**Hand-over note after the visit: contract fabricator, small-batch steel work**

They run their machines themselves and their own fitters repair them. Skilled welders are short, and jobs move between bays. They want a mobile welding cell: a closed cart with a fixture table, a six-axis collaborative arm, a MIG/MAG torch, a grip for guiding the arm by hand, and a pendant. We expect to sell 300 a year.

What they need:
- Arm: 900 mm reach, 5 kg payload, return to a taught point within 0.1 mm.
- Air moves at 100 degrees a second or more in every joint.
- Tool face to ISO 9409-1-50-4-M6.
- Welding at 350 A with 1.2 mm wire from 15 kg S300 spools. Spools must change without opening the cabinet.
- Table 750 to 950 mm high, for their 16 mm clamping system, carrying 2,000 N of work and fixtures.
- The cart is pushed through 1,000 mm openings and parks in bays 1,600 mm deep. At most 350 kg without work.
- Supply 400 V three-phase from a 32 A outlet, 13 kW while welding. Protection IP21.
- Spatter, grinding dust and stray welding current are daily facts. None of them may end up in the arm.
- An emergency stop must cut drive power and arc together. In hand guiding, no more than 250 mm/s and no arc.
- A fitter with hand tools must be able to change an arm's electronics, or one complete joint, on site. They refuse an arm that goes back to a maker as a sealed unit.

Price: a middle-class machine. It must not look or feel cheap, but they compare offers.

Our side: a general fabrication and machine shop with coating and assembly, plus the usual outside foundries, forges, extruders, moulders, spring makers, gear cutters and electronics houses.

The designer's answer:

**What the duty asks**

Two loads govern. The arm must hold its payload at full reach, and the table must carry 2,000 N beside a moving arm. The cart must also stay narrow, and 350 A must flow through the table without touching the arm.

**One table for work and arm**

A pedestal beside the table would keep the work area free. But the arm's foot plate is 182 mm across, and the cart is already 740 mm wide with brake pedals that sweep to 927 mm as the castors turn. The sum, 1,109 mm, misses the opening. So the arm stands at the rear of the table, 675 mm behind the front panels. The farthest fixture hole is then 648 mm from the base axis.

The source (320 x 660 x 560 mm) and the controller stand on the floor plate. Feeder and spool could go inside too, but every spool change would then open a panel. They hang behind the rear panel. The pendant hangs under the table's front overhang, which shields it from knocks.

**A table that carries work, arm and current**

The top is 10 mm S235 with 42 holes of 16 mm at a pitch of 80 mm. The widest clear span between cross rails is 503 mm. If only a 300 mm strip with four holes carries the load, the stress is 2,000 x 503 / 4 / (236 x 10² / 6) = 64 MPa, well below the steel's 235 MPa. The top is blackened and oiled, because paint would block the welding current. A 492 mm wide drawer under all 42 of them catches spatter and pulls out to the right.

The arm's four M8 bolts pass through the top into a 12 mm pad between two rails. At the shoulder's 217 N m peak, each bolt of a pair takes 217 / (2 x 0.109) = 1.0 kN.

Sawn tubes welded to a 10 mm floor plate make the frame. Its panels are 1.5 mm sheet and come off for access, the rear one only after the spool with its cover and the feeder shelf.

**Joints that can be changed**

A bought arm would be quicker to launch, but it is the sealed unit that the customer refuses. We build the arm from six self-contained joints in two sizes: large for base, shoulder and elbow, small for the wrist.

A planetary gearhead with 3 arcminutes of play would let the wrist wander 0.8 mm at 900 mm. Strain wave units avoid that play, and bring their own crossed roller bearing. Size 25 at 121:1 and size 17 at 101:1 are ordered with narrow flanges, because the stock flanges do not fit the barrels. Each joint adds a frameless motor, a spring-applied brake and encoders on both motor and output. The output's 19 bits resolve 2π x 900 / 2¹⁹ = 0.011 mm at the wrist.

**Torque, joint by joint**

- **Shoulder:** the payload needs 5 x 9.81 x 0.9 = 44 N m. Arm, grip and torch bring this to an estimated 135 N m. The motor gives 1.7 x 121 x 0.7 = 144 N m, and the reducer bears 140 N m on average and 217 N m at peak. With the wrist turned outward and the payload's centre 100 mm beyond the flange, the payload's lever grows by 114 mm. That adds 5.6 N m. Grip and torch swing out by up to 380 - 283 = 97 mm and add 1.9 N m, so the sum of 142.5 N m passes the reducer's average. But it counts grip and torch on top of the 5 kg, while a robot's payload is all that its tool face carries. Without these 2 kg it is 142.5 - 2 x 9.81 x 1.014 = 123 N m, 12% below the average.
- **Elbow:** the same unit, with the last wrist axis 490 mm away instead of 900 mm.
- **Base:** its axis is upright, so on a level floor it only accelerates the arm.
- **Wrist 1:** the same payload at 224 mm, an estimated 2 kg of grip and torch at 380 mm, and the last joint give about 21 N m. The reducer is rated 24 N m and the motor gives 0.42 x 101 x 0.7 = 30 N m.
- **Wrists 2 and 3:** about 15 and 4 N m from the same units.

The large brake holds 1.8 x 121 = 218 N m before friction helps.

**Castings, mouldings and plate at 300 a year**

Housings, links and foot are sand cast in A356 and machined at the seats. The barrels bulge inside, so a steel core could not be withdrawn; a sand core can. The joint caps, 900 a year of each size, justify moulds in PC-ABS. Shafts, flanges and motor cans are turned, and carriers milled. Plates and most panels are laser cut. The left front leaf is punched, because its 36 louvres need forming. The spool cover is cut from 3 mm PC-ABS sheet, bent hot and cemented, as 300 a year don't justify a mould of its size.

**Keeping 350 A out of the arm**

The foot stands on 2 mm of phenolic laminate, with insulating bushes round the bolts and ceramic dowels. The torch sits in an acetal sleeve with a 2 mm wall. The feeder stands on an insulating pad. The return lead bolts to a bare pad welded under the table. Table and arm have separate earth wires, so the source can sense stray current and shut down.

**Leads inside, torch cable outside**

Motor leads outside the arm would hang in the spatter. The 48 V supply, signals and earth run through hollow joints instead, with bores of 17 and 10 mm before their sleeves. Rubber lips close the turning seams. The torch cable is 22 mm thick and does not fit through these bores. It rises behind the cart and passes a clip on a forearm post.

The stop button drops the 48 V contactors and the feed that brakes and gate drivers depend on, and stops the source. A key selector separates automatic, pendant and hand-guided work. The grip carries a joystick, a display and sealed keys, with a side handle by the torch.

**Assembly and repair**

The frame is welded, drilled and coated; then come castors, source, controller and table. Each joint is built and run in on the bench. The arm grows from the base outward, with each finished lead fed through before its seam closes. The right panel and the drawer go on last.

To change a drive board, a fitter removes three or four cap screws, cuts the harness tie, unplugs the leads and frees the earth lug. He takes out the board's four screws and draws the slim plugs through its eye. To change a joint, he supports the arm beyond it, unplugs its leads, rolls back the rubber rings at both of its seams and takes out the radial screws. Reducers are bench work, because the output encoder ring is bonded on.

**Against the brief**

- **300 a year:** the chosen processes suit it; capacity, ours and the suppliers', is not shown and still to be confirmed.
- **Reach:** met, 900 mm from the shoulder to the last wrist axis.
- **Payload 5 kg:** likely, but not yet shown. With grip and torch counted in it, as robot makers do, the shoulder holds 123 N m in the worst pose, against the reducer's average of 140 N m. This estimate leaves out the torch cable, and each kilogram of that at 900 mm takes 8.8 of the 17 N m left. The arm must still be weighed with its torch cable, and the sum redone before release. A load of 5 kg on top of grip and torch leaves about 4% at full reach, hanging under the flange. With the wrist turned outward it passes the reducer's average torque, so that pose may only be held briefly.
- **Return within 0.1 mm:** to be tested.
- **Joint speed:** set at 120 to 180 degrees a second; to be tested under load.
- **Tool face:** met in bolt circle, pilot, pin hole and outside. The flange is 78 mm wide for its seam, where the standard has 63 mm, so a 63 mm collar is turned on its face. The collar is 6 mm deep and leaves 6 mm of the 12 mm floor. Even the wrist reducer's peak of 54 N m bends that with only 54,000 / (π x 33²) x 9.5 / (6² / 6) = 25 MPa.
- **350 A, 1.2 mm wire:** met by the ratings of source and torch; duty to be tested.
- **S300 spool, changed from outside:** met. Without a cover, live wire and dust would be the price of quick access. So a PC-ABS cover hangs under the feeder shelf on two thumb screws, and comes off to the rear without tools, under the torch cable. It stays 52 mm from the mains plug's axis. Beside the source's exhaust slots its rim ends level with the spool's back, 25 mm off the panel, and leaves them free. The 5 mm between rim and spool are too narrow for a finger, but some dust still gets in there.
- **Table height and holes:** met in height, 850 mm, and in bore, 16 mm. Whether their clamps fit is open: common 16 mm systems have a 50 mm pitch and a 12 mm plate, ours has 80 mm and 10 mm. The buyer must tell us the pitch and clamping length of his.
- **2,000 N:** met over the fixture holes, 64 MPa. The front overhang with its hand slots is not meant for this load.
- **1,000 mm opening:** met, 761 mm rolling straight and 927 mm with both pedals swung out.
- **1,600 mm bay:** met, about 1,415 mm including the torch cable.
- **350 kg:** met, 305 kg.
- **Supply:** 32 A inlet fitted; the 13 kW draw is to be measured.
- **IP21:** to be tested. The controller's sockets show through an open window, so it is bought in an IP21 case of its own. Four tapped holes for a torch cleaner lie outside the drawer and would let water drip into the cabinet. A set screw plugs each of them until a cleaner is fitted. The drawer catches the water from the fixture holes, but its folded corners are open by about 3 mm and must be sealed.
- **Spatter, dust and stray current:** barriers in place; to be tested.
- **Stop, 250 mm/s and no arc:** provided in the circuits and controller; to be tested.
- **Repair on site:** met for boards and whole joints; a changed joint needs calibration.
- **Middle price:** not costed; pieces, bought units and hours must be added up and set against rival machines before we make an offer.

The torch cable also limits how far the arm may turn in use, although its joints allow more.

design.py (build123d, millimetres) builds the pieces and their assembly, and ends with product, the parts list, where each made piece names the folder of its shop programs. Its other words: bodies: what moves as one, the first standing still; joins: how the copies of a body hold; joints: a tree, each at 0 in the pose drawn; stops: copies that meet at the end of a range; couples: gears, screws, belts and cables; rolls: how it runs on the floor; cables: drawn only; order: each copy with the way it comes from, and how far; show: about six seconds of the product at work; along: threaded on before the wire is fixed; carries: the load of its use; yearly: how many are made in a year; spec: the ratings, loads, sizes and flows of such a product; drives: what moves each axis; tools: tool points with their payload; unit: two parts of one bought reducer or screw. Part 1 of 5:

FILE: design.py
"""Mobile welding cell: a closed cart with a fixture table, a six-axis collaborative arm of 900 mm reach, torch, guiding grip and pendant."""

import functools
import math
from types import SimpleNamespace as Sizes

from build123d import *


# ---- Cart: y = 0 is the outside of the front leaves
CART_W, CART_L = 740, 863
FLOOR_Z, TABLE_Z, PLATE_T = 190, 850, 10
FLOOR_LIP = 44  # the floor plate runs on in front of the leaves
SHEET, PANEL_GAP, PANEL_RISE, PANEL_HOLE = 1.5, 0.5, 2, 6.5  # a panel stands its rise clear of the floor plate and of the top
TOP_SHOULDER, TOP_CLIP, TOP_NOSE_W = 46, 30, 308  # where the clipped corners start, their angle, the straight edge between them
HAND_SLOT_W, NOSE_SLOT, SIDE_SLOT, HAND_BAR = 40, 246, 178, 24
FIXTURE_D, FIXTURE_PITCH, FIXTURE_COUNT, FIXTURE_Y = 16, 80, (7, 6), 293  # system 16 welding table
STAND_HOLES_AT, STAND_HOLES = (225, 672), (125, 112)  # four M6 for a torch cleaner
TUBE, TUBE_WALL, SLIM_TUBE, WIDE_TUBE = 40, 3, 20, 80  # frame sections
ARM_RAIL_GAP, PAD_W, PAD_T, HARNESS_HOLE = 180, 220, 12, 40
TOP_SCREW_X = 300
SIDE_SCREW_Y, POST_SCREW_Z, LEAF_POST_X, RAIL_SCREW_X = (60, 345, 630), (235, 380, 645, 790), 60, 70
SIDE_WINDOW = ((100, 368), (160, 294))  # middle (y, z) and size, in the right panel
SWITCH_WINDOW, SWITCH_DEPTH, SWITCH_PITCH, SWITCH_HOLE, LEGEND = ((319, 621), (145, 102)), 19, 56, 22.4, (112, 52, 1)
LOUVRE, LOUVRE_PITCH, LOUVRE_COUNT, LOUVRE_AT = (54, 9, 4), (64, 15), (3, 12), (-210, 390)
REAR_POST_X, REAR_VENT, REAR_VENT_PITCH, REAR_VENT_COUNT, REAR_VENT_AT = 90, (86, 10), (92, 16), (3, 17), (-135, 390)  # 430 cm2 behind the source's fan
VENT_SEAL, VENT_STRIP = (310, 320), (15, 10)  # foam between the source and the rear panel keeps the exhaust out of the cabinet
FLOOR_VENT, FLOOR_VENT_PITCH, FLOOR_VENTS = (100, 10), (115, 22), (((-135, 130), (3, 5)), ((190, 440), (2, 17)))  # 480 cm2 of intake: middle and count of each field
SPATTER_W, SPATTER_H, SPATTER_T, GUIDE, GUIDE_Z = 492, 24, 1.2, (20, 40, 3), 770  # a drawer under all the fixture holes, on two angles
SPATTER_FRONT, SPATTER_SLOT, SPATTER_SCREWS, MAGNET, MAGNET_Y = (494, 25), (498, 27), (-220, -45, 45, 220), (10, 3), 180  # its front lies flush in the right panel
PULL_L, PULL_T, PULL_OUT, PULL_HEIGHTS = 130, 2, 18, (-9, 11, 32)  # lower edge, web and upper edge of the drawer's pull, from its screws
GROMMET_AT, GROMMET_HOLE, WELDING_LEAD = (275, 700), 35, 16.5  # feeder leads (x, z), and H01N2-D 70 mm2
INLET_AT, INLET_FLANGE, INLET_SCREWS, INLET_HOLE = (280, 260), (75, 75, 5), (60, 60), 50  # IEC 60309 panel inlet
EARTH_AT, PANEL_EARTH_AT = (180, 700), (200, 260)  # studs on the floor plate and on the rear panel
RETURN_AT, RETURN_PAD, RETURN_WASHER_T = (102, 728), 60, 2.5  # the welding return is bolted to a pad under the top
RETURN_LUG, EARTH_LUG = Sizes(palm=24, t=4.5, hole=10.5, barrel=16.5, bore=11.5, reach=45), Sizes(palm=14, t=1, hole=8.4, barrel=6.4, bore=3.6, reach=24)  # 70 and 6 mm2
POST_LEAD_AT, POST_LEAD_HOLE = (-20, 648), 25  # for the pendant lead (x, z)
CASTOR_X, SWIVEL_Y, FIXED_Y, CASTOR_TRAIL = 315, 9, 803, 42
WHEEL_D, WHEEL_W, WHEEL_HUB, WHEEL_AXLE, FORK_T = 150, 46, 52, 12, 4
CASTOR_PLATE, CASTOR_HOLES = (100, 85, 4), (80, 60)
SOURCE, SOURCE_AT, SOURCE_FEET = (320, 660, 560), (-135, 524), (240, 560)
CONTROLLER, CONTROLLER_AT, CONTROLLER_FEET = (275, 158, 310), (204, 116), (110, 100)
SHELF, SHELF_T, SHELF_Z, SHELF_DROP, SHELF_BOLTS = (330, 200), 6, 600, 90, (50, 36)
FEEDER, FEEDER_FEET, FEEDER_PAD_T, FEEDER_BUSH_HOLE, FEEDER_BUSH_T = (210, 175, 160), (170, 120), 5, 8.5, 2
WIRE_Z, CONDUIT_D, CONDUIT_R, CONDUIT_TAIL, WIRE_GUIDE, WIRE_GUIDE_L = 100, 8, 95, 9, 16, 16  # the conduit ends in a guide that is screwed through the shelf, M16 x 1.5
SPOOL_D, SPOOL_W, SPOOL_BORE, SPOOL_Z, SPOOL_OFF, SPOOL_WOUND = 300, 100, 52, 350, 25, 138  # EN ISO 544 S300
COVER_R, COVER_T, COVER_NECK, COVER_BACK, COVER_FRONT = 158, 3, 97, 8, 150  # round the spool; the neck's left side, and both ends from the rear panel
COVER_TOP, COVER_EAR, COVER_SCREWS = SHELF_Z - SHELF_T - SPOOL_Z, (56, 90), ((66, 75), (66, 130))  # an ear beside the neck is screwed under the shelf

FRAME_X, FRAME_FRONT, FRAME_REAR = CART_W / 2 - SHEET, SHEET, CART_L - SHEET
DECK_Z, UNDER_TOP = FLOOR_Z + PLATE_T, TABLE_Z - PLATE_T
POST_H, RAIL_Z, SILL_Z = UNDER_TOP - DECK_Z, UNDER_TOP - TUBE / 2, DECK_Z + SLIM_TUBE / 2
CROSS_L, SIDE_FROM, SIDE_TO = 2 * (FRAME_X - TUBE), FRAME_FRONT + SLIM_TUBE, FRAME_REAR - TUBE
PANEL_Z, PANEL_H = (DECK_Z + UNDER_TOP) / 2, POST_H - 2 * PANEL_RISE
LEAF_FROM, GUIDE_L = WIDE_TUBE / 2 + PANEL_GAP, CROSS_L - 2 * SLIM_TUBE
SPATTER_TRAY, SPATTER_Z = (2 * (FRAME_X - SPATTER_T) - MAGNET[1], SPATTER_W), GUIDE_Z + GUIDE[2] + SPATTER_H / 2  # its inside, and the height of its middle
FEEDER_AT = ((FEEDER[0] - SHELF[0]) / 2, SHELF[1] - FEEDER[1] / 2)
WIRE_EYE = (FEEDER_AT[0] + FEEDER[0] / 2 + CONDUIT_R, SPOOL_OFF + SPOOL_W / 2)  # over the spool's rim and the middle of its width: the wire swings 11 degrees to either side
WIRE_LINE = (WIRE_EYE[1] - FEEDER_AT[1], WIRE_Z)  # the feeder's inlet, rolls and outlet lie on one line (y, z)
TOP_NOSE = TOP_SHOULDER + (CART_W - TOP_NOSE_W) / 2 * math.tan(math.radians(TOP_CLIP))

# ---- Arm
BASE_X, BASE_Y = -45, 675
SHOULDER_H, SHOULDER_OFFSET, UPPER_ARM, ELBOW_OFFSET, FOREARM, WRIST_OFFSET, FLANGE_DROP = 140, 150, 410, 155, 380, 110, 95
SEAM_GAP, CAST_STOCK = 0.5, 1.6

# A joint lies about z, with its output toward -z
# The flexspline is held, so the ratio is one more than the set's. A drive board has flats to the right, rear and front
# The mouth of its socket toward the port lies at x = outer; power and signal are the mouths of the two slim sockets beside its eye, and tie is the place and half span of the harness's tie
LARGE = Sizes(
    name="Large", belly=60, seam=56, end=73, crown=55, top=82, corner=16, wall=4, cap_wall=2.5, slant_z=37, slant=26,
    port=55, port_face=SHOULDER_OFFSET - 73 - SEAM_GAP, blend=9, neck=53, neck_l=11.5, spigot=48, band=55.5, seal_w=5.5, stretch=1.2,
    seam_m=4, seam_n=12, seam_screw=12, cap_circle=47, cap_angles=(65, 115, 245, 295), cap_post=14,
    ratio=121, gear_flange=53, gear_t=9, gear_circle=49, gear_m=4, gear_n=12, gear_screw=16, gear_body=45, gear_front=21, gear_back=27.5, shoulder=10,
    out_r=38, out_circle=28.5, out_m=5, out_screw=16, out_web=7, in_r=21, in_bore=14.5, in_l=3, in_grip=16,
    stator=35, stack=26, winding=5, gap_r=25.5, rotor_bore=20, journal=12.5, bearing=18.5, bearing_w=7, wave=(2.6, 0.4), flats=24, shaft_bore=11, tube=10, tube_wall=1.5, steady=13.5,
    can=38, can_pilot=37, can_circle=41.3, can_m=3, can_n=6, can_screw=10, can_foot=4, brake=36, brake_l=17, brake_circle=32.5, brake_screw=30,
    motor_ring=22, output_ring=16, skein=3.2, bow=12, motor_lead=2, lead_hole=8, bond_post=(41, -25), bond_turn=165,
    board=Sizes(r=43, right=31, rear=34, front=38, eye=7, screws=(52, 44), ways=6, pegs=(-5.35, 5.35), bus_y=0, outer=26, motor_pitch=3.5, motor_plug=11, sensor_x=-12.5,
                power=(-26, 0), power_pitch=5, signal=(-31, 11.2), signal_way=((-26.5, 11.2), (-13, 2.4)), tie=(-12, 5)))
SMALL = Sizes(
    name="Small", belly=43, seam=41, end=50, crown=40, top=70, corner=9, wall=3.5, cap_wall=2, slant_z=30, slant=29,
    port=40, port_face=WRIST_OFFSET - 50 - SEAM_GAP, blend=6, neck=38.5, neck_l=9.5, spigot=34.5, band=40.5, seal_w=2.5, stretch=0.8,
    seam_m=3, seam_n=8, seam_screw=10, cap_circle=35, cap_angles=(70, 180, 290), cap_post=11,
    ratio=101, gear_flange=38, gear_t=7, gear_circle=35, gear_m=3, gear_n=8, gear_screw=12, gear_body=32, gear_front=20, gear_back=20, shoulder=8,
    out_r=27, out_circle=20, out_m=4, out_screw=12, out_web=5, in_r=13, in_bore=9.5, in_l=2, in_grip=12,
    stator=25, stack=14, winding=4, gap_r=17.5, rotor_bore=13, journal=8.5, bearing=13, bearing_w=5, wave=(2.1, 0.3), flats=16, shaft_bore=7, tube=6, tube_wall=1, steady=9,
    can=27, can_pilot=26.5, can_circle=29.4, can_m=2.5, can_n=4, can_screw=8, can_foot=3, brake=25, brake_l=12.5, brake_circle=21, brake_screw=25,
    motor_ring=16, output_ring=11.5, skein=1.7, bow=6, motor_lead=1.3, lead_hole=6, bond_post=(31, -28), bond_turn=170,
    board=Sizes(r=32, right=24, rear=26, front=26, eye=6, screws=(39, 39), ways=3, pegs=(0,), bus_y=-2, outer=21, motor_pitch=3, motor_plug=7.6, sensor_x=-11,
                power=(-19.5, -1.1), power_pitch=2.5, signal=(-22, -8.5), signal_way=((-18.5, -8.5), (-10, -3.8)), tie=(-9, 3.9)))
BELLY_Z, GASKET_T, GASKET_FREE, LEAD_IN, COLLAR_T, PILOT, LIP_PRESS = 0, 1.35, 2, 0.5, 2, 2, 0.3
SLIDE, BOND, PRESS, K5, G5 = 0.015, 0.025, 0.015, 0.004, 0.007  # fits on the radius
DOWEL_PRESS, PIN, PIN_PRESS, PIN_SLIP = 5.98, 4, 3.98, 4.03  # reamed holes for m6 pins of 6 and 4
OFF_PITCH = 5  # one screw of each circle stands so many degrees off its pitch, so that the pieces go together in one way only
OUT_N, OUT_THREAD, BRAKE_SEAT = 12, 10, 7
CARRIER_H, CARRIER_ARM, CARRIER_THREAD, STEADY_W, TUBE_STEP = 15, (6.4, 9), 6.5, 4, 0.5  # the steady bearing carries the cable tube's free end
ROTOR_OVER, WAVE_ROOM, WAVE_PRESS, CAN_LIP = 1, 1.4, 0.3, 1.6  # the rotor's rear bearing floats in the can, against a wave washer
RING_T, READ_GAP, READER, READER_SEAT, RING_SCREW = 4, 0.5, (12, 14, 9), 5.5, 4
BOARD_GAP, BOARD_POST, BOARD_T, STUD, THERMAL_PAD, THERMAL_PAD_Y = 3, 10, 1.6, 4, (40, 7, 3.5), 16
MOTOR_LEAD_ANGLE, STATOR_SLOTS, SLEEVE_WALL = 90, 18, 0.5
PEG_BEHIND, BUS_PLUG_L, BUS_PLUG_H, SIGNAL_SKEIN, TIE = 4.6, 7.6, 3.7, 2.4, (2.5, 1)  # a Micro-Fit 3.0 plug stands that far out of its socket
WRIST_OUTLET, WRIST_OUTLET_TURN, NANO_PEG, EYE_PLUG_H, SIGNAL_LIFT = (-24.5, -10.8), 35, 3.25, 2.5, 3  # the large board's fused Nano-Fit socket, which the elbow uses
BOND_WIRE, BOND_ASIDE, BOND_THREAD, ANGLED_LUG = 2.2, 2.5, 6, (6.5, 9)  # 1.5 mm2 of earth wire through the arm; reach and drop of its angled lugs
BOND_LUG, FOOT_LUG = Sizes(palm=6, t=0.8, hole=3.2, barrel=3.4, bore=2.3, reach=12), Sizes(palm=8, t=0.8, hole=4.3, barrel=3.4, bore=2.3, reach=14)
BRAKE_PLUG_X, ENCODER_PLUG_X, PLUG_L, PLUG_H = -7, 5, 2, 2.3  # JST GH sockets on the drive board's front edge
for joint in (LARGE, SMALL):  # heights of the stack, from the output to the cap
    joint.seat = joint.gear_front - joint.end
    joint.back = joint.seat + joint.gear_back
    joint.input = joint.back + joint.in_l
    joint.stack_z = joint.input + COLLAR_T + ROTOR_OVER
    joint.bearing_z = joint.stack_z + joint.stack + joint.lead_hole + 1.5
    joint.wave_z = joint.bearing_z + joint.bearing_w
    joint.brake_z = joint.wave_z + WAVE_ROOM + CAN_LIP
    joint.can_lip = joint.bearing - joint.wave[0] - 0.4
    joint.carrier_z = joint.brake_z + joint.brake_l
    joint.reader_z = joint.carrier_z + RING_T + 2 * READ_GAP
    joint.steady_z = joint.reader_z + RING_T + 2 * READ_GAP
    joint.carrier_top = joint.carrier_z + CARRIER_H
    joint.board_z = joint.carrier_top + BOARD_GAP
    joint.cap_seat = joint.carrier_top + joint.cap_post
    joint.neck_z = -joint.end - SEAM_GAP
    joint.spigot_l = joint.neck_l + 0.5
    joint.seam_thread = 2 * joint.seam_m + 1
    joint.fan = (joint.skein + SIGNAL_SKEIN) / 2 + 0.1  # the harness's two power skeins lie so far to each side of its signal skein

FOOT_R, FOOT_RIM, FOOT_BOLTS, FOOT_DOWELS, FOOT_DOWEL_DEEP, FOOT_SEAT_Z, FOOT_NOTCH, FOOT_WALL = 88, 24, 77, 72, 11, 10, 21, 8
FOOT_DOWEL_HOLE, FOOT_DOWEL_SLOT = 6.03, 8  # the ceramic dowels are bonded in the table; the foot has one round seat and one slot
FOOT_PLATE_T, FOOT_BUSH, FOOT_BUSH_T, FOOT_BOLT_HOLE, WASHER_T = 2, 10, 2, 10.5, 1.6  # plate, bushes and caps insulate the arm from the welding table
FOOT_PLATE_LIP, FOOT_WASHER, FOOT_CAP_WALL = 3, 16, 1.5
FOOT_EARTH_Y, FOOT_EARTH_Z, FOOT_EARTH_BOSS, FOOT_EARTH_THREAD = 66, 32, 12, 9  # the arm's earth stud hangs behind the rear cover
BASE_SOCKET, BASE_PLUG_Z, BASE_PLUG_X, ARM_LEAD = 20, -45, 50, 10  # M23 connector, in an M20 hole of that plate
FOOT_H = SHOULDER_H - FOOT_PLATE_T + LARGE.neck_z
FOOT_BOX, FOOT_COVER, FOOT_COVER_Z, FOOT_WINDOW, FOOT_COVER_SCREWS = (88, 176, 50), (72, 32, 1.5), 27, (50, 22), 62
UPPER_L = UPPER_ARM - 2 * LARGE.port_face
UPPER_WAIST = ((0, 54), (14, 50.5), (40, 47), (85, 44.8), (UPPER_L / 2, 44.5))  # height and radius, to the middle
FOREARM_NECK, FOREARM_END = ELBOW_OFFSET + LARGE.neck_z, FOREARM - SMALL.port_face
ELBOW_X = FOREARM_NECK - LARGE.neck_l
FOREARM_ROWS = (  # outer edge (x, y), inner edge (x, y), half height
    ((ELBOW_X, 55.5), (ELBOW_X, -55.5), 55.5), ((52, 55), (63, -56), 55.5), ((28, 49), (55, -58), 54), ((3, 33), (48, -63), 50), ((-17, 7), (42, -71), 45),
    ((-29, -28), (37, -82), 39), ((-32, -70), (34, -98), 34.5), ((-32, -115), (32, -125), 32), ((-32, -165), (32, -165), 32), ((-31, -215), (31, -215), 31),
    ((-30.5, -260), (30.5, -260), 30.5), ((-32, -292), (32, -292), 32), ((-36, -310), (36, -310), 36), ((-40, -FOREARM_END), (40, -FOREARM_END), 40))
CREASE_X, CREASE_W, CREASE_DEEP = -12, 2, 0.6  # the line that runs along the forearm and round the elbow
SADDLE_Y, SADDLE_R, SADDLE_T, SADDLE_W, SADDLE_ARC, SADDLE_SCREWS, SADDLE_BOSS = -120, 33.5, 3, 16, (-50, 115), (25, -30), 42
CABLE_POST_D, CABLE_POST_TOP, TORCH_CABLE, CLIP_DROP, CLIP_SLEEVE = 10, 127, 22, 22, 36
CABLE_POST_FOOT, CABLE_POST_THREAD, CABLE_POST_BOSS, CLIP_STUD = 18, 35, 20, 10  # the post is screwed into a boss inside the forearm
TOOL_R, TOOL_FLOOR, TOOL_CIRCLE, TOOL_PILOT, TOOL_PIN = 39, 12, 25, 31.5, 6  # ISO 9409-1-50-4-M6
TOOL_COLLAR = (63, 6)  # the standard's outside, and how deep it is turned; half of the floor stays behind it
TOOL_EARTH = (-TOOL_CIRCLE, 0, TOOL_FLOOR - FLANGE_DROP)  # the earth wire ends inside the flange

# ---- Grip and torch: the origin is the middle of the tool flange's face
GRIP_W, GRIP_SLOPE, GRIP_FACE_Y, GRIP_THICK, GRIP_PAD, GRIP_TAIL, GRIP_SCREW_SEAT, GRIP_BEVEL = 52, 55, -54, 39, 23, 27, 11, 1
GRIP_PILOT = TOOL_PILOT - 0.07
KEY_PLATE, KEY_PLATE_SCREWS = (50, 144, 3), (40, 136)
GRIP_LEDGE, GRIP_GASKET_W, LENS, DISPLAY_SUNK = (48, 128), 2.5, (32, 30, 1.1), 0.5  # a gasket under the key plate and a glass over the display keep dust and spray out
GRIP_POCKET, GRIP_BOARD, GRIP_BOARD_S, GRIP_BOARD_HOLES = (44, 124, 22), (42, 88), 88, (35, 81)
JOYSTICK_S, JOYSTICK_HOLE, DISPLAY_S, DISPLAY = 27, 24, 63, (24, 22)  # s runs down the key plate
GRIP_KEYS, GRIP_KEY_D, ARC_KEY, ARC_KEY_D = ((-11, 88), (-11, 101), (11, 88), (11, 101), (11, 113), (9, 124)), 8, (-6, 117), 20
GRIP_KEY_THREAD, ARC_KEY_THREAD, KEY_BEZEL, KEY_SWITCH_H, KEY_STROKE = (8, 0.5), (12, 0.75), 1, 5, 1  # sealed keys, screwed into the plate over the board's switches
KEY_CAP_T, KEY_GAP, KEY_SWITCH_TRAVEL = 1.5, 0.35, 0.25  # a key's stem rests its gap over the unpressed switch, and closes it before the cap bottoms
GRIP_LEAD_Z, GRIP_LEAD_HOLE, JOYSTICK_PLUG_X, DISPLAY_PINS = -13.5, 8, 7, -9
GRIP_BOSS, TOOL_SOCKET, TOOL_SOCKET_CORE, TOOL_SOCKET_DEEP, TOOL_PLUG_Z = 4, 16, 14.5, 8, 15.5  # M8 connector, in an M16 x 1.5 hole of the grip's pilot
CLAMP_DOWELS, KEYWAY_R = (10, 49), 13
TORCH_AT, TORCH_TILT, NECK_BEND, NECK_RADIUS, NECK_STRAIGHT, NOZZLE_FROM, NOZZLE_L = (0, -173, -158), 17, 35, 90, 54, 52, 100
CLAMP_R, CLAMP_T, CLAMP_TANG, CLAMP_SCREWS, CLAMP_EAR, CLAMP_SLIT, SLEEVE_R, TORCH_R, NOSE_V = 24, 22, (32, 64), (46, 56), (20, 34), 2.5, 17, 15, 30
HANDLE_AT, HANDLE_D, HANDLE_L, BLOCK, BLOCK_Z, BLOCK_SCREWS, BLOCK_SCREW_Z, BLOCK_SEAT, BLOCK_COUNTERBORE = (-60, 18), 22, 112, (36, 32, 24), -4, (8, 28), 3, 42, 7.5

# ---- Pendant: x to the right, y up, z toward the user, from the plane between its shells
PENDANT_Z, PENDANT_FRONT, PENDANT_BACK, PENDANT_WALL, PENDANT_DRAFT = 640, 20, 25, 2.5, 2
PENDANT_OUTLINE = ((-134, -88, 28), (-143, 5, 300), (-134, 86, 26), (18, 86, 70), (72, 120, 50), (137, 120, 34), (137, 73, 10), (121, 73, 4), (121, 27, 4), (139, 27, 10), (132, -88, 30))  # x, y, radius
PENDANT_WINDOW = ((-122, -78, 8), (120, -78, 14), (120, 18, 3), (104, 18, 3), (104, 73, 4), (-122, 73, 8))
SCREEN, SCREEN_AT = (162, 122), (-18, 6)
PENDANT_KEYS = (*((-113, 48 - 19 * k, 11, 11) for k in range(6)), *((-80 + 18 * k, -70, 11, 10) for k in range(8)),
                *((87, 65 - 16.5 * k, 26, 12) for k in range(9)), *((112, 10 - 16.5 * k, 11, 11) for k in range(5)))  # x, y, width, height
STOP_AT, STOP_HOLE, JOG_AT, JOG_HOLE = (106, 95), 16.2, (121, 50), 7.2
PENDANT_BOSSES = ((-127, -30), (-127, 30), (125, -20), (70, 95))
PENDANT_POSTS = ((-113, -68), (-113, 0.5), (-113, 65), (-35, -70), (62, -70), (109, -68), (74.5, -9), (74.5, 57))
PENDANT_PLUG, STOP_PLUG, JOG_PLUG, ENABLE_PLUG, DISPLAY_PLUG = (0, -45), (58, 60), (90, 50), (-84, -36), (-45, -10)  # mouths of the sockets under the board
FASCIA_T, KEY_WEB, PENDANT_BOARD_Z, SWITCH_H = 1.5, 1, 8, 2.5
LCD, LCD_AT, PROCESSOR, PROCESSOR_AT = (174, 136, 4.5), (-18, 5), (84, 50, 15), (-18, 30)  # the display's processor reaches through the key board
GRIP_RIBS, GRIP_RIB_H, PENDANT_NUB = range(-54, 55, 9), 13, (-108, -88)  # on the left side, and under the left corner
HUMP_R, HUMP_H, HUMP_FLAT, HUMP_DRAFT, PENDANT_LEAD_HOLE = 70, 22, 40, 8, 12.2  # the lead leaves by a flat on the hump's lower side
ENABLE_AT, PENDANT_FEET, PENDANT_LEG, RUBBER_FOOT, STRAP = (-84, 0), ((-106, -56), (-106, 54), (106, -56), (106, 94)), 27, (12, 6, 2.5), (18, 2)  # the strap spans the two left feet
HANG_STUDS, HANG_DROP, HANG_NARROW, HANG_NECK = ((-54, 14), (54, 14)), 57, 35, 6
HOLDER_R, HOLDER_T, HOLDER_SCREWS, HOLDER_Z, HOLDER_SPACER = 95, 4, (-45, 45), 645, 40
PENDANT_LEAD, COIL_R, HOLDER_NOTCH, HANG_PLAY = 6, 70, (14, 66), 0.7  # two metres of lead hang on the upper spacer
HOLDER_Y = FRAME_FRONT - TUBE - HOLDER_SPACER - HOLDER_T
PENDANT_AT = (0, HOLDER_Y - HUMP_H - PENDANT_BACK, PENDANT_Z)

# ---- Threads: pitch, core hole, clearance hole, then the sizes of the heads
PITCH = {2.5: 0.45, 3: 0.5, 4: 0.7, 5: 0.8, 6: 1, 8: 1.25, 10: 1.5}
CORE = {2.5: 2.05, 3: 2.5, 4: 3.3, 5: 4.2, 6: 5, 8: 6.8, 10: 8.5}
CLEAR = {2.5: 2.9, 3: 3.4, 4: 4.5, 5: 5.5, 6: 6.6, 8: 9, 10: 11}
CAP_HEAD = {2.5: (4.5, 2), 3: (5.5, 2.5), 4: (7, 3), 5: (8.5, 4), 6: (10, 5), 8: (13, 6)}  # diameter, key
BUTTON_HEAD = {3: (5.7, 1.65, 2), 4: (7.6, 2.2, 2.5), 5: (9.5, 2.75, 3)}  # diameter, height, key
SUNK_HEAD, SUNK_KEY, SUNK_BELOW = 2.24, {3: 2, 4: 2.5, 5: 3, 6: 4, 8: 5}, 0.2
NUT, HEX_HEAD = {5: (8, 4.7), 8: (13, 6.8), 10: (16, 8.4)}, {8: 5.3, 10: 6.4}  # across flats and height; height of a bolt's head
RIVET_NUT = {5: (7, 7.9, 9.8, 5.5), 6: (9, 9.9, 11.2, 6.5)}  # hole, head, length as set, length of the thread
UP, DOWN = (Align.CENTER, Align.CENTER, Align.MIN), (Align.CENTER, Align.CENTER, Align.MAX)


# ---- Sketches, places and hole features that several pieces share
def polar(radius, angle):
    return radius * math.cos(math.radians(angle)), radius * math.sin(math.radians(angle))


def frame(origin, z_dir, x_dir=None):
    return Location(Plane(origin, x_dir=x_dir, z_dir=z_dir) if x_dir else Plane(origin, z_dir=z_dir))


def half_section(*points):
    """A face in the XZ plane through (radius, z) points, to revolve; a pair of points stands for an arc through the first to the second."""
    with BuildSketch(Plane.XZ) as section:
        with BuildLine():
            here = points[0]
            for step in (*points[1:], points[0]):
                if isinstance(step[0], tuple):
                    ThreePointArc(here, *step)
                    here = step[1]
                else:
                    Line(here, step)
                    here = step
        make_face()
    return section.sketch


def rounded_outline(corners):
    """A face through (x, y, radius) corners."""
    if sum(a[0] * b[1] - a[1] * b[0] for a, b in zip(corners, (*corners[1:], corners[0]))) < 0:
        corners = corners[::-1]
    with BuildSketch() as outline:
        Polygon(*[c[:2] for c in corners], align=None)
        for x, y, radius in corners:
            if radius:
                fillet(outline.vertices().sort_by_distance((x, y, 0))[0], radius)
    return outline.sketch


def bolt_circle(radius, count, z, start=0.0, down=False):
    """Places whose z points up, or down, on a circle."""
    return [frame((*polar(radius, start + 360 * k / count), z), (0, 0, -1 if down else 1), (1, 0, 0)) for k in range(count)]


def keyed_angles(count, start):
    return [start + 360 * k / count + OFF_PITCH * (k == 0) for k in range(count)]


def keyed_circle(radius, count, z, start=0.0, down=False):
    """A bolt circle with one place off its pitch."""
    return [bolt_circle(radius, 1, z, a, down)[0] for a in keyed_angles(count, start)]


def corners_of(size, at=(0, 0)):
    return [(at[0] + i * size[0] / 2, at[1] + k * size[1] / 2) for i in (-1, 1) for k in (-1, 1)]


def seam_places(j, radius):
    """The radial screws of a seam, about a neck whose end lies on z = 0 and which runs on toward -z."""
    return [frame((*polar(radius, a), -j.neck_l / 2), (*polar(1, a), 0), (0, 0, 1)) for a in keyed_angles(j.seam_n, 180 / j.seam_n)]


def holes(places, d, depth):
    """Holes that go in against each place's z."""
    with Locations(*places):
        Cylinder(d / 2, depth, align=DOWN, mode=Mode.SUBTRACT)


def blind_threads(places, d, depth):
    """Tapped holes, with the core drilled three pitches deeper."""
    holes(places, d, depth)
    holes(places, CORE[d], depth + 3 * PITCH[d])


def sunk_holes(places, d, depth):
    """Clearance holes for ISO 10642 screws, whose heads lie just under the face."""
    r, mouth = CLEAR[d] / 2, SUNK_HEAD * d / 2 + SUNK_BELOW
    tool = revolve(half_section((0, -depth), (r, -depth), (r, r - mouth), (mouth + 0.5, 0.5), (0, 0.5)), Axis.Z, mode=Mode.PRIVATE)
    add([place * tool for place in places], mode=Mode.SUBTRACT)


def cut_neck(j, place):
    """The female side of a seam: a seat for the rings outside, a bore for the spigot, and the radial screw holes."""
    deep = j.spigot_l + 1.5
    add(place * revolve(half_section((j.neck, 0), (j.neck, -j.neck_l), (j.neck + 9, -j.neck_l), (j.neck + 9, 0)), Axis.Z, mode=Mode.PRIVATE), mode=Mode.SUBTRACT)
    add(place * revolve(half_section((0, 0), (j.spigot + LEAD_IN, 0), (j.spigot, -LEAD_IN), (j.spigot, -deep), (0, -deep)), Axis.Z, mode=Mode.PRIVATE), mode=Mode.SUBTRACT)
    sunk_holes([place * at for at in seam_places(j, j.neck)], j.seam_m, j.neck - j.spigot + 1)


# ---- Joint housings and caps; the pattern maker's fillets in the inside corners of the castings are left off
def barrel(j, less=0.0, past=0.0):
    """Half section of a joint's barrel and cap, a wall further in, and running past its output end."""
    with BuildSketch(Plane.XZ) as section:
        with BuildLine():
            side = ThreePointArc((j.seam - less, -j.end), (j.belly - less, BELLY_Z), (j.crown - less, j.top - less))
            Polyline(side @ 1, (0, j.top - less), (0, -j.end - past), *([(j.seam - less, -j.end - past)] if past else []), side @ 0)
        make_face()
        fillet(section.vertices().group_by(Axis.Y)[-1].sort_by(Axis.X)[-1], j.corner - less)
    return section.sketch


def slant_plane(j, lift=0.0):
    """Where housing and cap meet."""
    return Plane((0, 0, j.slant_z), polar(1, j.slant)[:1] + (0,) + polar(1, j.slant)[1:], (-math.sin(math.radians(j.slant)), 0, math.cos(math.radians(j.slant)))).offset(lift)


def port_place(j):
    return frame((j.port_face, 0, 0), (1, 0, 0), (0, 0, -1))


@functools.cache
def housing_skin(name):
    """Barrel and port, blended, before the cap is parted off."""
    j = LARGE if name == "Large" else SMALL
    with BuildPart() as skin:
        add(revolve(barrel(j), Axis.Z, mode=Mode.PRIVATE).rotate(Axis.Z, 180))
        with Locations(port_place(j)):
            Cylinder(j.port, j.port_face, align=DOWN)
        fillet(skin.edges().filter_by(GeomType.BSPLINE), j.blend)
    return skin.part


def housing_room(j, past=0.0):
    """What the core leaves hollow, without the reducer's shoulder."""
    wide, narrow, step = j.port - j.wall - 0.5, j.spigot - 2, -j.neck_l - 1
    with BuildPart() as room:
        add(revolve(barrel(j, j.wall, past), Axis.Z, mode=Mode.PRIVATE).rotate(Axis.Z, 180))
        add(port_place(j) * revolve(half_section((0, past), (narrow, past), (narrow, step), (wide, step - 3), (wide, -j.port_face), (0, -j.port_face)), Axis.Z, mode=Mode.PRIVATE))
    return room.part


def shoulder_section(j, past=0.0):
    """As cast: the ring that the reducer is screwed to, and the wall in front of it."""
    inner, mouth, outer, seat = j.gear_body - CAST_STOCK, j.gear_flange + 0.5 - CAST_STOCK, j.seam - 0.5, j.seat - CAST_STOCK
    return half_section((inner, seat), (mouth - 2, seat), (mouth, seat - 2), (mouth, -j.end - past), (outer, -j.end - past), (outer, j.seat + j.shoulder + 1.5), (inner, j.seat + j.shoulder))


def gear_screw_places(j, z):
    return keyed_circle(j.gear_circle, j.gear_n, z, 180 / j.gear_n, down=True)


def housing(j):
    with BuildPart() as case:
        add(housing_skin(j.name))
        split(bisect_by=slant_plane(j), keep=Keep.BOTTOM)
        add(housing_room(j, 1), mode=Mode.SUBTRACT)
        revolve(shoulder_section(j), Axis.Z)
        mouth = j.gear_flange + 0.5
        revolve(half_section((0, -j.end), (mouth, -j.end), (mouth, j.seat), (j.gear_body + LEAD_IN, j.seat), (j.gear_body, j.seat + LEAD_IN),
                             (j.gear_body, j.seat + j.shoulder + 2), (0, j.seat + j.shoulder + 2)), Axis.Z, mode=Mode.SUBTRACT)
        holes(gear_screw_places(j, j.seat), j.gear_m, j.shoulder + 2)
        cut_neck(j, port_place(j))
    return case.part


def cap_places(j, z):
    return [Pos(*polar(j.cap_circle, a), z) for a in j.cap_angles]


def cap_skin(j):
    return revolve(barrel(j), Axis.Z, mode=Mode.PRIVATE)


def cap_room(j):
    """The cap's inside, round its screw bosses."""
    with BuildPart() as room:
        revolve(barrel(j, j.cap_wall), Axis.Z)
        with Locations(*cap_places(j, j.cap_seat)):
            Cone(4.8, 5.1, j.top - j.cap_seat, align=UP, mode=Mode.SUBTRACT)
    return room.part


def cap_pins(j):
    """Screw holes and the recesses for their heads."""
    with BuildPart() as pins:
        pin = half_section((0, 0), (CLEAR[3] / 2, 0), (CLEAR[3] / 2, 2), (3.1, 2), (3.3, 12), (0, 12))
        add([at * revolve(pin, Axis.Z, mode=Mode.PRIVATE) for at in cap_places(j, j.cap_seat)])
    return pins.part


def cap(j):
    with BuildPart() as shell:
        add(cap_skin(j))
        add(cap_room(j), mode=Mode.SUBTRACT)
        add(cap_pins(j), mode=Mode.SUBTRACT)
        split(bisect_by=slant_plane(j, GASKET_T), keep=Keep.TOP)
    return shell.part


def gasket(j):
    """Flat, in the slanted plane: self-adhesive closed-cell foam just inside the rim, which the cap squeezes by a third."""
    def rim(less):
        cut = section(revolve(barrel(j, less), Axis.Z), slant_plane(j, GASKET_T / 2))
        box = slant_plane(j, GASKET_T / 2).to_local_coords(cut).bounding_box()
        spot = lambda a: (box.center().X + box.size.X / 2 * math.cos(math.radians(a)), box.size.Y / 2 * math.sin(math.radians(a)))
        return Face(Wire([Edge.make_three_point_arc(spot(a), spot(a + 15), spot(a + 30)) for a in range(0, 360, 30)]))
    outer, inner = rim(0.5), rim(j.wall)
    with BuildPart() as strip:
        extrude(outer, GASKET_FREE, dir=(0, 0, 1))
        extrude(inner, GASKET_FREE, dir=(0, 0, 1), mode=Mode.SUBTRACT)
    return strip.part


def seam_band(j, width):
    """Covers the screws of a seam."""
    with BuildPart() as band:
        Cylinder(j.band, width, align=DOWN)
        Hole(j.neck - j.stretch)
    return band.part


def seam_seal(j):
    """Stretched on the neck of a turning seam; its lip spans the gap, and runs on the end of the next housing."""
    bore, body, tip = j.neck - j.stretch / 2, j.band - 0.6, SEAM_GAP + LIP_PRESS
    with BuildPart() as seal:
        revolve(half_section((bore, -j.seal_w), (body, -j.seal_w), (body, -1), (j.band, tip), (j.band - 1, tip), (body - 1.2, -1), (bore, -1)), Axis.Z)
    return seal.part


# ---- What turns and drives a joint
def output_places(j, z, down=False):
    return keyed_circle(j.out_circle, OUT_N, z, down=down)


def output_flange(j):
    spigot, face, outer, dish = j.spigot - SLIDE, -j.end, j.neck_z - j.spigot_l, j.out_circle + j.out_m + 1
    collar, web, socket = j.gear_flange - 1, -j.end - j.out_web, j.tube + BOND
    with BuildPart() as flange:
        revolve(half_section((j.tube - j.tube_wall, web), (dish, web), (dish, outer), (spigot - LEAD_IN, outer), (spigot, outer + LEAD_IN), (spigot, j.neck_z), (collar, j.neck_z),
                             (collar, face + PILOT), (j.out_r + LEAD_IN, face + PILOT), (j.out_r, face + PILOT - LEAD_IN), (j.out_r, face),
                             (socket + LEAD_IN, face), (socket, face - LEAD_IN), (socket, web + 1), (j.tube - j.tube_wall, web + 1)), Axis.Z)
        holes(output_places(j, face), CLEAR[j.out_m], j.out_web)
        blind_threads([Pos(0, 0, j.neck_z) * at for at in seam_places(j, j.spigot)], j.seam_m, j.seam_thread)
    return flange.part


def tube_span(j):
    return 1 - j.end - j.out_web, j.steady_z + STEADY_W + LEAD_IN


def cable_tube(j):
    """Bonded in the output flange; the output encoder's ring is bonded against its upper shoulder, just under the steady bearing."""
    (low, high), bore, body, seat = tube_span(j), j.tube - j.tube_wall, j.tube + TUBE_STEP, j.tube - G5
    with BuildPart() as tube:
        revolve(half_section((bore, low), (j.tube - 0.3, low), (j.tube, low + 0.3), (j.tube, 1 - j.end), (body, 1 - j.end), (body, j.reader_z + READ_GAP), (seat, j.reader_z + READ_GAP),
                             (seat, high - 0.4), (seat - 0.4, high), (bore, high)), Axis.Z)
    return tube.part


def cable_sleeve(j):
    """Bought: a flanged sleeve through the output flange and the tube."""
    (low, high), r = tube_span(j), j.tube - j.tube_wall - BOND
    with BuildPart() as sleeve:
        revolve(half_section((r - SLEEVE_WALL, low - 2), (r + 2, low - 2), (r + 2, low - 1), (r, low - 1), (r, high + 0.5), (r - SLEEVE_WALL, high + 0.5)), Axis.Z)
    return sleeve.part


def shaft_end(j):
    return j.reader_z - READ_GAP - 0.8


def rotor_shaft(j, stock=0.0):
    """Nose and bearing seat are ground, from that much stock; past the bearing the shaft is a slip fit."""
    nose, grip, seat, end = j.input - j.in_grip, j.in_bore + PRESS + stock, j.rotor_bore - SLIDE, shaft_end(j)
    collar, seat_end, step = j.rotor_bore + 1.5, j.stack_z + j.stack + ROTOR_OVER, j.journal + 1.4
    journal, journal_end, tail = j.journal + K5 + stock, j.wave_z, j.journal - SLIDE
    with BuildPart() as shaft:
        revolve(half_section((j.shaft_bore, nose), (grip - LEAD_IN, nose), (grip, nose + 1), (grip, j.input), (collar, j.input), (collar, j.input + COLLAR_T), (seat, j.input + COLLAR_T),
                             (seat, seat_end - LEAD_IN), (seat - LEAD_IN, seat_end), (step, seat_end), (step, j.bearing_z), (journal, j.bearing_z), (journal, journal_end),
                             (tail, journal_end + 1), (tail, end - LEAD_IN), (tail - LEAD_IN, end), (j.shaft_bore, end)), Axis.Z)
        with Locations(*[(side * (j.flats / 2 + 2), 0, j.brake_z) for side in (-1, 1)]):  # flats that drive the brake disc
            Box(4, 2 * j.journal, end - j.brake_z, align=UP, mode=Mode.SUBTRACT)
    return shaft.part


def can_screw_places(j, z):
    return keyed_circle(j.can_circle, j.can_n, z, 180 / j.can_n + 15)


def brake_screw_places(j, z):
    return keyed_circle(j.brake_circle, 3, z, 90)


def motor_lead_z(j):
    return j.bearing_z - j.lead_hole / 2 - 1


def motor_lead_place(j):
    return frame((*polar(j.can, MOTOR_LEAD_ANGLE), motor_lead_z(j)), (*polar(1, MOTOR_LEAD_ANGLE), 0))


def lead_bush(j):
    """Bought: a rubber bush round the motor's three wires and its thermistor's pair."""
    r, wall = j.lead_hole / 2 + 0.1, j.can - j.stator + 1
    with BuildPart() as bush:
        revolve(half_section((r - 0.8, -wall), (r, -wall), (r, 0), (r + 0.8, 0), (r + 0.8, 0.8), (r - 0.8, 0.8)), Axis.Z)
    return bush.part


def motor_can(j):
    bore, seat, foot, pilot, stop = j.stator + BOND, j.bearing + SLIDE, j.gear_body - 0.2, j.can_pilot - SLIDE, j.stack_z + j.stack
    rim, cup, lip = j.brake_z + PILOT, j.brake + SLIDE, j.can_lip  # the brake stands in a pilot; the lip backs the wave washer
    with BuildPart() as can:
        revolve(half_section((bore + 0.3, j.back - 1.5), (pilot - 0.3, j.back - 1.5), (pilot, j.back - 1.2), (pilot, j.back), (foot, j.back), (foot, j.back + j.can_foot), (j.can, j.back + j.can_foot),
                             (j.can, rim - LEAD_IN), (j.can - LEAD_IN, rim), (cup + LEAD_IN, rim), (cup, rim - LEAD_IN), (cup, j.brake_z), (lip, j.brake_z), (lip, j.brake_z - CAN_LIP), (seat, j.brake_z - CAN_LIP),
                             (seat, j.bearing_z + LEAD_IN), (seat + LEAD_IN, j.bearing_z), (j.stator - 1, j.bearing_z), (j.stator - 1, stop), (bore, stop), (bore, j.back - 1.2)), Axis.Z)
        holes(can_screw_places(j, j.back + j.can_foot), CLEAR[j.can_m], j.can_foot)
        holes(brake_screw_places(j, j.brake_z), j.can_m, j.brake_z - j.bearing_z)
        holes([motor_lead_place(j)], j.lead_hole, j.can - j.stator + 2)
    return can.part


def reader_screws(j):
    return [(side * READER[0] / 4, -j.motor_ring - 5) for side in (-1, 1)]


def reader_pocket(j):
    """Middle and size; it is open to the carrier's rim."""
    nose, end = j.output_ring + READ_GAP, j.can + 8
    return (0, -(nose + end) / 2), (READER[0] + 0.1, end - nose)


def carrier_outline(j):
    """A disc with arms for the cap's standoffs, and with ears for the earth post and where the board's screws lie beyond it."""
    ears = [at for at in corners_of(j.board.screws) if math.hypot(*at) > j.can - 3] + [polar(*j.bond_post)]
    with BuildSketch() as outline:
        Circle(j.can)
        for x, y in [polar(j.cap_circle, a) for a in j.cap_angles] + ears:
            SlotCenterPoint((0.75 * x, 0.75 * y), (x, y), CARRIER_ARM[0])
        offset(amount=3.5)  # rounds the inside corners
        offset(amount=-3.5)
    return outline.sketch


def carrier_threads(j):
    return cap_places(j, j.carrier_top) + [Pos(x, y, j.carrier_top) for x, y in (*corners_of(j.board.screws), polar(*j.bond_post))]


def carrier(j):
    """Piloted on the brake's back. It holds the steady bearing, the encoders' reader and the cap, and is the drive board's heat sink."""
    low, cup, room, seat = j.carrier_z - PILOT, j.brake + SLIDE, j.motor_ring + 1.5, j.steady + SLIDE
    with BuildPart() as block:
        extrude(Pos(0, 0, j.carrier_top) * carrier_outline(j), CARRIER_ARM[1], dir=(0, 0, -1))
        with Locations((0, 0, low)):
            Cylinder(j.can, j.carrier_top - low, align=UP)
        revolve(half_section((0, low), (cup + LEAD_IN, low), (cup, low + LEAD_IN), (cup, j.carrier_z), (room, j.carrier_z), (room, j.steady_z), (seat + LEAD_IN, j.steady_z), (seat, j.steady_z + LEAD_IN),
                             (seat, j.steady_z + STEADY_W), (j.steady - 1, j.steady_z + STEADY_W), (j.steady - 1, j.carrier_top), (0, j.carrier_top)), Axis.Z, mode=Mode.SUBTRACT)
        middle, size = reader_pocket(j)
        with BuildSketch(Plane.XY.offset(j.reader_z)), Locations(middle):
            RectangleRounded(*size, 2.2)
        extrude(amount=CARRIER_H, mode=Mode.SUBTRACT)
        holes([Pos(x, y, j.reader_z) for x, y in reader_screws(j)], 2.5, j.reader_z - j.carrier_z)
        holes(brake_screw_places(j, j.carrier_top), CLEAR[j.can_m], CARRIER_H)
        holes(brake_screw_places(j, j.carrier_top), 2 * j.can_m, CARRIER_H - BRAKE_SEAT)
        blind_threads(carrier_threads(j), 3, CARRIER_THREAD)
    return block.part


def nano_socket(j):
    """The mouth of a board's Nano-Fit socket, which faces along x."""
    return Pos(*WRIST_OUTLET) * Rot(0, 0, WRIST_OUTLET_TURN) if j is LARGE else Pos(*j.board.power)


def drive_board(j):
    b = j.board
    pegs = [(b.outer - PEG_BEHIND, b.bus_y + y) for y in b.pegs] + [(0, b.rear - PEG_BEHIND)] * (j is SMALL)
    slim_pegs = [nano_socket(j) * Pos(-NANO_PEG, side * SMALL.board.power_pitch / 2) for side in (-1, 1)]
    with BuildPart() as board:
        with BuildSketch():
            Circle(b.r)
            with Locations((b.right, b.rear)):
                Rectangle(3 * b.r, b.rear + b.front, align=Align.MAX, mode=Mode.INTERSECT)
            Circle(b.eye, mode=Mode.SUBTRACT)
            for spots, r in ((corners_of(b.screws), 1.6), (pegs, 1.5), (slim_pegs, 0.85), ([(b.tie[0], b.bus_y + side * b.tie[1]) for side in (-1, 1)], 1.4)):
                with Locations(*spots):
                    Circle(r, mode=Mode.SUBTRACT)
        extrude(amount=BOARD_T)
    return board.part


def harness_tie(j):
    """Bought: a cable tie through the board; it takes the harness's twist off the plugs."""
    (x, half), high = j.board.tie, BOARD_T + EYE_PLUG_H + SIGNAL_LIFT + SIGNAL_SKEIN / 2 + 0.2
    with BuildPart() as tie:
        with BuildSketch(Plane.YZ.offset(x)):
            with Locations((j.board.bus_y, high / 2)):
                RectangleRounded(2 * half + TIE[1], high + 2 * TIE[1], TIE[1])
                Rectangle(2 * half - TIE[1], high, mode=Mode.SUBTRACT)
        extrude(amount=TIE[0] / 2, both=True)
        with Locations((x, j.board.bus_y - half - 1.2, high - 1.5)):
            Box(TIE[0] + 0.4, 3, 4)
    return tie.part


def bond_places(j):
    """From the carrier up: the angled lug of the earth wire toward the port, the post that clamps it, the straight lug toward the eye, and its screw."""
    (x, y), t = polar(*j.bond_post), BOND_LUG.t
    stack = ((j.carrier_top, j.bond_post[1] + 90), (j.carrier_top + t, 0), (j.cap_seat + t, j.bond_turn), (j.cap_seat + 2 * t, 0))
    return [Pos(x, y, z) * Rot(0, 0, turn) for z, turn in stack]


ANGLED_MOUTH = frame((ANGLED_LUG[0], 0, BOND_LUG.t - ANGLED_LUG[1]), (0, 0, -1))


def make_angled_lug():
    """Bought: its barrel hangs beside the post."""
    with BuildPart() as lug:
        with BuildSketch():
            SlotCenterPoint((ANGLED_LUG[0] / 2, 0), (0, 0), BOND_LUG.palm)
            Circle(BOND_LUG.hole / 2, mode=Mode.SUBTRACT)
        extrude(amount=BOND_LUG.t)
        with Locations(ANGLED_MOUTH):
            Cylinder(BOND_LUG.barrel / 2, ANGLED_LUG[1], align=DOWN)
        holes([ANGLED_MOUTH], BOND_LUG.bore, 5)
    return lug.part


def make_thermal_pad():
    """Bought: it leads the heat of a large joint's bridge into the carrier."""
    with BuildPart() as pad:
        Box(*THERMAL_PAD, align=UP)
    return pad.part


def gear_housing(j):
    """Bought: the fixed ring of the crossed roller bearing with the flexspline and the input cover."""
    # The stock flanges (115 and 84 across) are too wide for the barrels: the units are ordered with a narrow flange, tapped holes for the can, and an H6 bore for the rotor shaft
    front, shaft, body = PILOT + 1 - j.end, j.in_bore + 3, j.gear_body - SLIDE
    with BuildPart() as case:
        revolve(half_section((j.out_r + 0.45, front), (body - 0.5, front), (body, front + 0.5), (body, j.seat - j.gear_t), (j.gear_flange, j.seat - j.gear_t), (j.gear_flange, j.seat),
                             (body, j.seat), (body, j.back - 0.5), (body - 0.5, j.back), (j.can_pilot, j.back), (j.can_pilot, j.back - 2), (shaft + 0.45, j.back - 2),
                             (shaft + 0.45, j.seat - 2), (j.out_r + 0.45, j.seat - 2)), Axis.Z)
        holes(gear_screw_places(j, j.seat - j.gear_t), CLEAR[j.gear_m], j.gear_t)
        holes(can_screw_places(j, j.back), j.can_m, 8)
    return case.part


def gear_output(j):
    """Bought: the turning ring of the crossed roller bearing with the circular spline."""
    with BuildPart() as ring:
        revolve(half_section((j.in_bore + 3.45, -j.end), (j.out_r - 0.5, -j.end), (j.out_r - SLIDE, 0.5 - j.end), (j.out_r - SLIDE, j.seat - 2.3), (j.in_bore + 3.45, j.seat - 2.3)), Axis.Z)
        holes(output_places(j, -j.end, down=True), j.out_m, OUT_THREAD)
    return ring.part


def gear_input(j):
    """Bought: the hollow wave generator shaft."""
    with BuildPart() as shaft:
        revolve(half_section((j.in_bore, 1.5 - j.end), (j.in_bore + 3, 1.5 - j.end), (j.in_bore + 3, j.back - 1.6), (j.in_r, j.back - 1.6), (j.in_r, j.input), (j.in_bore + 0.5, j.input), (j.in_bore, j.input - 0.5)), Axis.Z)
    return shaft.part


def stator_slots(j):
    deep = j.stator - j.gap_r - 4
    with BuildSketch() as slots:
        with PolarLocations(j.gap_r + 1.4 + deep / 2, STATOR_SLOTS):
            Rectangle(deep, j.gap_r / 5)
    return slots.sketch


def stator(j):
    with BuildPart() as stack:
        with BuildSketch(Plane.XY.offset(j.stack_z)):
            Circle(j.stator)
            Circle(j.gap_r, mode=Mode.SUBTRACT)
            with PolarLocations(j.gap_r, STATOR_SLOTS):  # slot mouths
                Rectangle(3, 1.2, mode=Mode.SUBTRACT)
            add(stator_slots(j), mode=Mode.SUBTRACT)
        extrude(amount=j.stack)
    return stack.part


def windings(j):
    outer, inner = j.stator - 2, j.gap_r + 1.3
    with BuildPart() as heads:
        for z, way in ((j.stack_z, -1), (j.stack_z + j.stack, 1)):
            tip = z + way * j.winding
            revolve(half_section((inner, z), (outer, z), (outer, tip - way), (outer - 1, tip), (inner + 1, tip), (inner, tip - way)), Axis.Z)
        extrude(Pos(0, 0, j.stack_z) * stator_slots(j), j.stack)
    return heads.part


def rotor(j):
    with BuildPart() as ring:
        with BuildSketch(Plane.XY.offset(j.stack_z - ROTOR_OVER)):
            Circle(j.gap_r - 0.6)
            Circle(j.rotor_bore, mode=Mode.SUBTRACT)
            with PolarLocations(j.gap_r - 0.6, 20):  # between the magnets
                Rectangle(4, 0.5, mode=Mode.SUBTRACT)
        extrude(amount=j.stack + 2 * ROTOR_OVER)
    return ring.part

def bearing_ring(bore, outside, width, outer):
    """Bought: the row of balls is drawn as a bead in the outer ring, which runs in the inner ring's groove."""
    thick = 0.32 * (outside - bore)
    with BuildPart() as ring:
        with BuildSketch():
            Circle(outside if outer else bore + thick)
            Circle(bore + thick + 0.2 if outer else bore, mode=Mode.SUBTRACT)
        extrude(amount=width)
        with Locations((0, 0, width / 2)):
            Torus(bore + thick + 0.2, thick / 2 + 0.02 * (not outer), mode=Mode.ADD if outer else Mode.SUBTRACT)
    return ring.part


def rotor_bearing(j, outer): return bearing_ring(j.journal, j.bearing, j.bearing_w, outer)
def steady_bearing(j, outer): return bearing_ring(j.tube, j.steady, STEADY_W, outer)


def wave_washer(j):
    """Bought: three waves, of the joint's width and thickness. It preloads the bearing's outer ring, and is drawn a little into the can's lip."""
    (wide, t), outside = j.wave, j.bearing - 0.2
    rise = (WAVE_ROOM + WAVE_PRESS - t) / 2
    rims = [Edge.make_spline([(*polar(r, a), rise + polar(rise, 3 * a)[0]) for a in range(0, 360, 10)], periodic=True) for r in (outside - wide, outside)]
    with BuildPart() as spring:
        extrude(Face.make_surface_from_curves(*rims), t, dir=(0, 0, 1))
    return spring.part


def brake_body(j):
    """Bought: friction flange, armature plate, springs and coil."""
    eye, room, z = j.journal + 2.5, j.brake_circle - 2.3, j.brake_z
    with BuildPart() as body:
        revolve(half_section((eye, z), (j.brake, z), (j.brake, j.carrier_z), (room, j.carrier_z), (room, j.carrier_z - 0.8), (eye, j.carrier_z - 0.8),
                             (eye, z + 4.1), (room, z + 4.1), (room, z + 1.5), (eye, z + 1.5)), Axis.Z)
        holes(brake_screw_places(j, j.carrier_z), CLEAR[j.can_m], j.brake_l)
    return body.part


def brake_disc(j):
    """Bought: it floats on the shaft's flats, under the motor encoder's hub."""
    hub, rim, z = j.journal + 2, j.brake_circle - 2.8, j.brake_z
    with BuildPart() as disc:
        revolve(half_section((0, z), (hub, z), (hub, z + 1.6), (rim, z + 1.6), (rim, z + 4), (hub, z + 4), (hub, z + 8), (0, z + 8)), Axis.Z)
        with BuildSketch(Plane.XY.offset(z)):
            Circle(j.journal + BOND)
            Rectangle(j.flats + 2 * BOND, 4 * j.journal, mode=Mode.INTERSECT)
        extrude(amount=8, mode=Mode.SUBTRACT)
    return disc.part


def ring_screw_place(j, radius):
    """The motor's ring has a set screw on a flat of the shaft, behind the face that is read."""
    return frame((-radius, 0, j.carrier_z + 2.2), (-1, 0, 0), (0, 1, 0))


def motor_ring(j):
    """Bought: its lip stops on the shaft's end, and so sets the reading gap."""
    hub, foot, face = j.journal + 2, j.brake_z + 8.3, j.reader_z - READ_GAP
    with BuildPart() as ring:
        revolve(half_section((j.journal + 0.4, foot), (hub, foot), (hub, face - RING_T), (j.motor_ring, face - RING_T), (j.motor_ring, face), (j.shaft_bore + 0.2, face),
                             (j.shaft_bore + 0.2, shaft_end(j)), (j.journal, shaft_end(j)), (j.journal, foot + 0.4)), Axis.Z)
        holes([ring_screw_place(j, j.motor_ring)], 2.5, j.motor_ring - j.journal + 1)
    return ring.part


def output_ring(j):
    """Bought: it is bonded on the cable tube, so that the track on its rim is whole."""
    with BuildPart() as ring:
        with BuildSketch(Plane.XY.offset(j.reader_z + READ_GAP)):
            Circle(j.output_ring)
            Circle(j.tube + SLIDE, mode=Mode.SUBTRACT)
        extrude(amount=RING_T)
    return ring.part


def encoder_reader(j):
    """Bought: one head that reads the face of the motor's ring and the rim of the output's. Its nose stops on the end of the carrier's pocket."""
    tops = [Pos(x, y, j.reader_z + READER[2]) for x, y in reader_screws(j)]
    with BuildPart() as head:
        with BuildSketch(Plane.XY.offset(j.reader_z)), Locations((0, -j.output_ring - READ_GAP - READER[1] / 2)):
            RectangleRounded(*READER[:2], 2.5)
        extrude(amount=READER[2])
        holes(tops, CLEAR[2.5], READER[2])
        holes(tops, 5, READER[2] - READER_SEAT)
    return head.part


def make_large_housing(): return housing(LARGE)
def make_small_housing(): return housing(SMALL)
def make_large_cap(): return cap(LARGE)
def make_small_cap(): return cap(SMALL)
def make_large_gasket(): return gasket(LARGE)
def make_small_gasket(): return gasket(SMALL)
def make_large_seam_seal(): return seam_seal(LARGE)
def make_small_seam_seal(): return seam_seal(SMALL)
def make_large_link_ring(): return seam_band(LARGE, LARGE.seal_w)
def make_small_link_ring(): return seam_band(SMALL, SMALL.seal_w)
def make_large_seam_band(): return seam_band(LARGE, LARGE.neck_l - LARGE.seal_w)
def make_small_seam_band(): return seam_band(SMALL, SMALL.neck_l - SMALL.seal_w)
def make_large_output_flange(): return output_flange(LARGE)
def make_small_output_flange(): return output_flange(SMALL)
def make_large_cable_tube(): return cable_tube(LARGE)
def make_small_cable_tube(): return cable_tube(SMALL)
def make_large_rotor_shaft(): return rotor_shaft(LARGE)
def make_small_rotor_shaft(): return rotor_shaft(SMALL)
def make_large_motor_can(): return motor_can(LARGE)
def make_small_motor_can(): return motor_can(SMALL)
def make_large_carrier(): return carrier(LARGE)
def make_small_carrier(): return carrier(SMALL)
def make_large_drive_board(): return drive_board(LARGE)
def make_small_drive_board(): return drive_board(SMALL)


# ---- Foot and links
def foot_skin(low=0.0, high=0.0):
    """A bell with a box to the front and the rear; low and high are machining stock."""
    root = FOOT_H - LARGE.neck_l
    with BuildPart() as skin:
        revolve(half_section((0, -low), (FOOT_R + low / 30, -low), (FOOT_R - 0.7, FOOT_RIM - 3), ((FOOT_R - 1.7, FOOT_RIM - 0.7), (FOOT_R - 4, FOOT_RIM + 0.5)),
                             ((66, 35), (LARGE.seam, root)), (LARGE.seam - 1 - high / 20, FOOT_H + high), (0, FOOT_H + high)), Axis.Z)
        with BuildPart() as box:
            with BuildSketch(Plane.XY.offset(-low)):
                RectangleRounded(FOOT_BOX[0] + low / 15, FOOT_BOX[1] + 6 + low / 15, 8)
            extrude(amount=FOOT_BOX[2] + low, taper=2)
            fillet(box.edges().group_by(Axis.Z)[-1], 4)
    return skin.part


def foot_room(low=0.0, high=0.0):
    """Follows the bell, round the bosses of the bolts, the dowels and the earth stud"""
    with BuildPart() as room:
        revolve(half_section((0, -low), (FOOT_R - FOOT_WALL, -low), (FOOT_R - FOOT_WALL - 0.5, 16), (61, 28), (LARGE.spigot - 2, 47), (LARGE.spigot - 3 - high / 20, FOOT_H + high), (0, FOOT_H + high)), Axis.Z)
        with BuildSketch(Plane.XY.offset(-low)):
            RectangleRounded(FOOT_BOX[0] - 2 * FOOT_WALL + low / 15, FOOT_BOX[1] - 14 + low / 15, 6)
        extrude(amount=FOOT_BOX[2] - 6 + low, taper=2)
        with BuildSketch(Plane.XY.offset(-low)):
            with PolarLocations(FOOT_BOLTS + 5, 4, 45):
                SlotCenterToCenter(10, FOOT_NOTCH + 9)
            with PolarLocations(FOOT_DOWELS + 5, 2):
                SlotCenterToCenter(10, 13)
        extrude(amount=FOOT_H, mode=Mode.SUBTRACT)
        with Locations((0, FOOT_EARTH_Y, FOOT_EARTH_Z - low)):
            Cone(FOOT_EARTH_BOSS / 2, FOOT_EARTH_BOSS / 2 + 1, FOOT_BOX[2] - FOOT_EARTH_Z + low, align=UP, mode=Mode.SUBTRACT)
    return room.part


def foot_cover_places():
    """On the floor of each recess, z outward."""
    return [frame((0, side * (FOOT_BOX[1] / 2 - FOOT_COVER[2]), FOOT_COVER_Z), (0, side, 0), (-side, 0, 0)) for side in (-1, 1)]


def foot_cover_screws(place):
    return [place * Pos(side * FOOT_COVER_SCREWS / 2, 0) for side in (-1, 1)]


FOOT_EARTH = frame((0, FOOT_EARTH_Y, FOOT_EARTH_Z), (0, 0, -1), (0, -1, 0))
FOOT_LUGS = [FOOT_EARTH * Pos(0, 0, k * FOOT_LUG.t) * Rot(0, 0, turn) for k, turn in enumerate((45, -45))]  # from the base socket, and on to the base joint
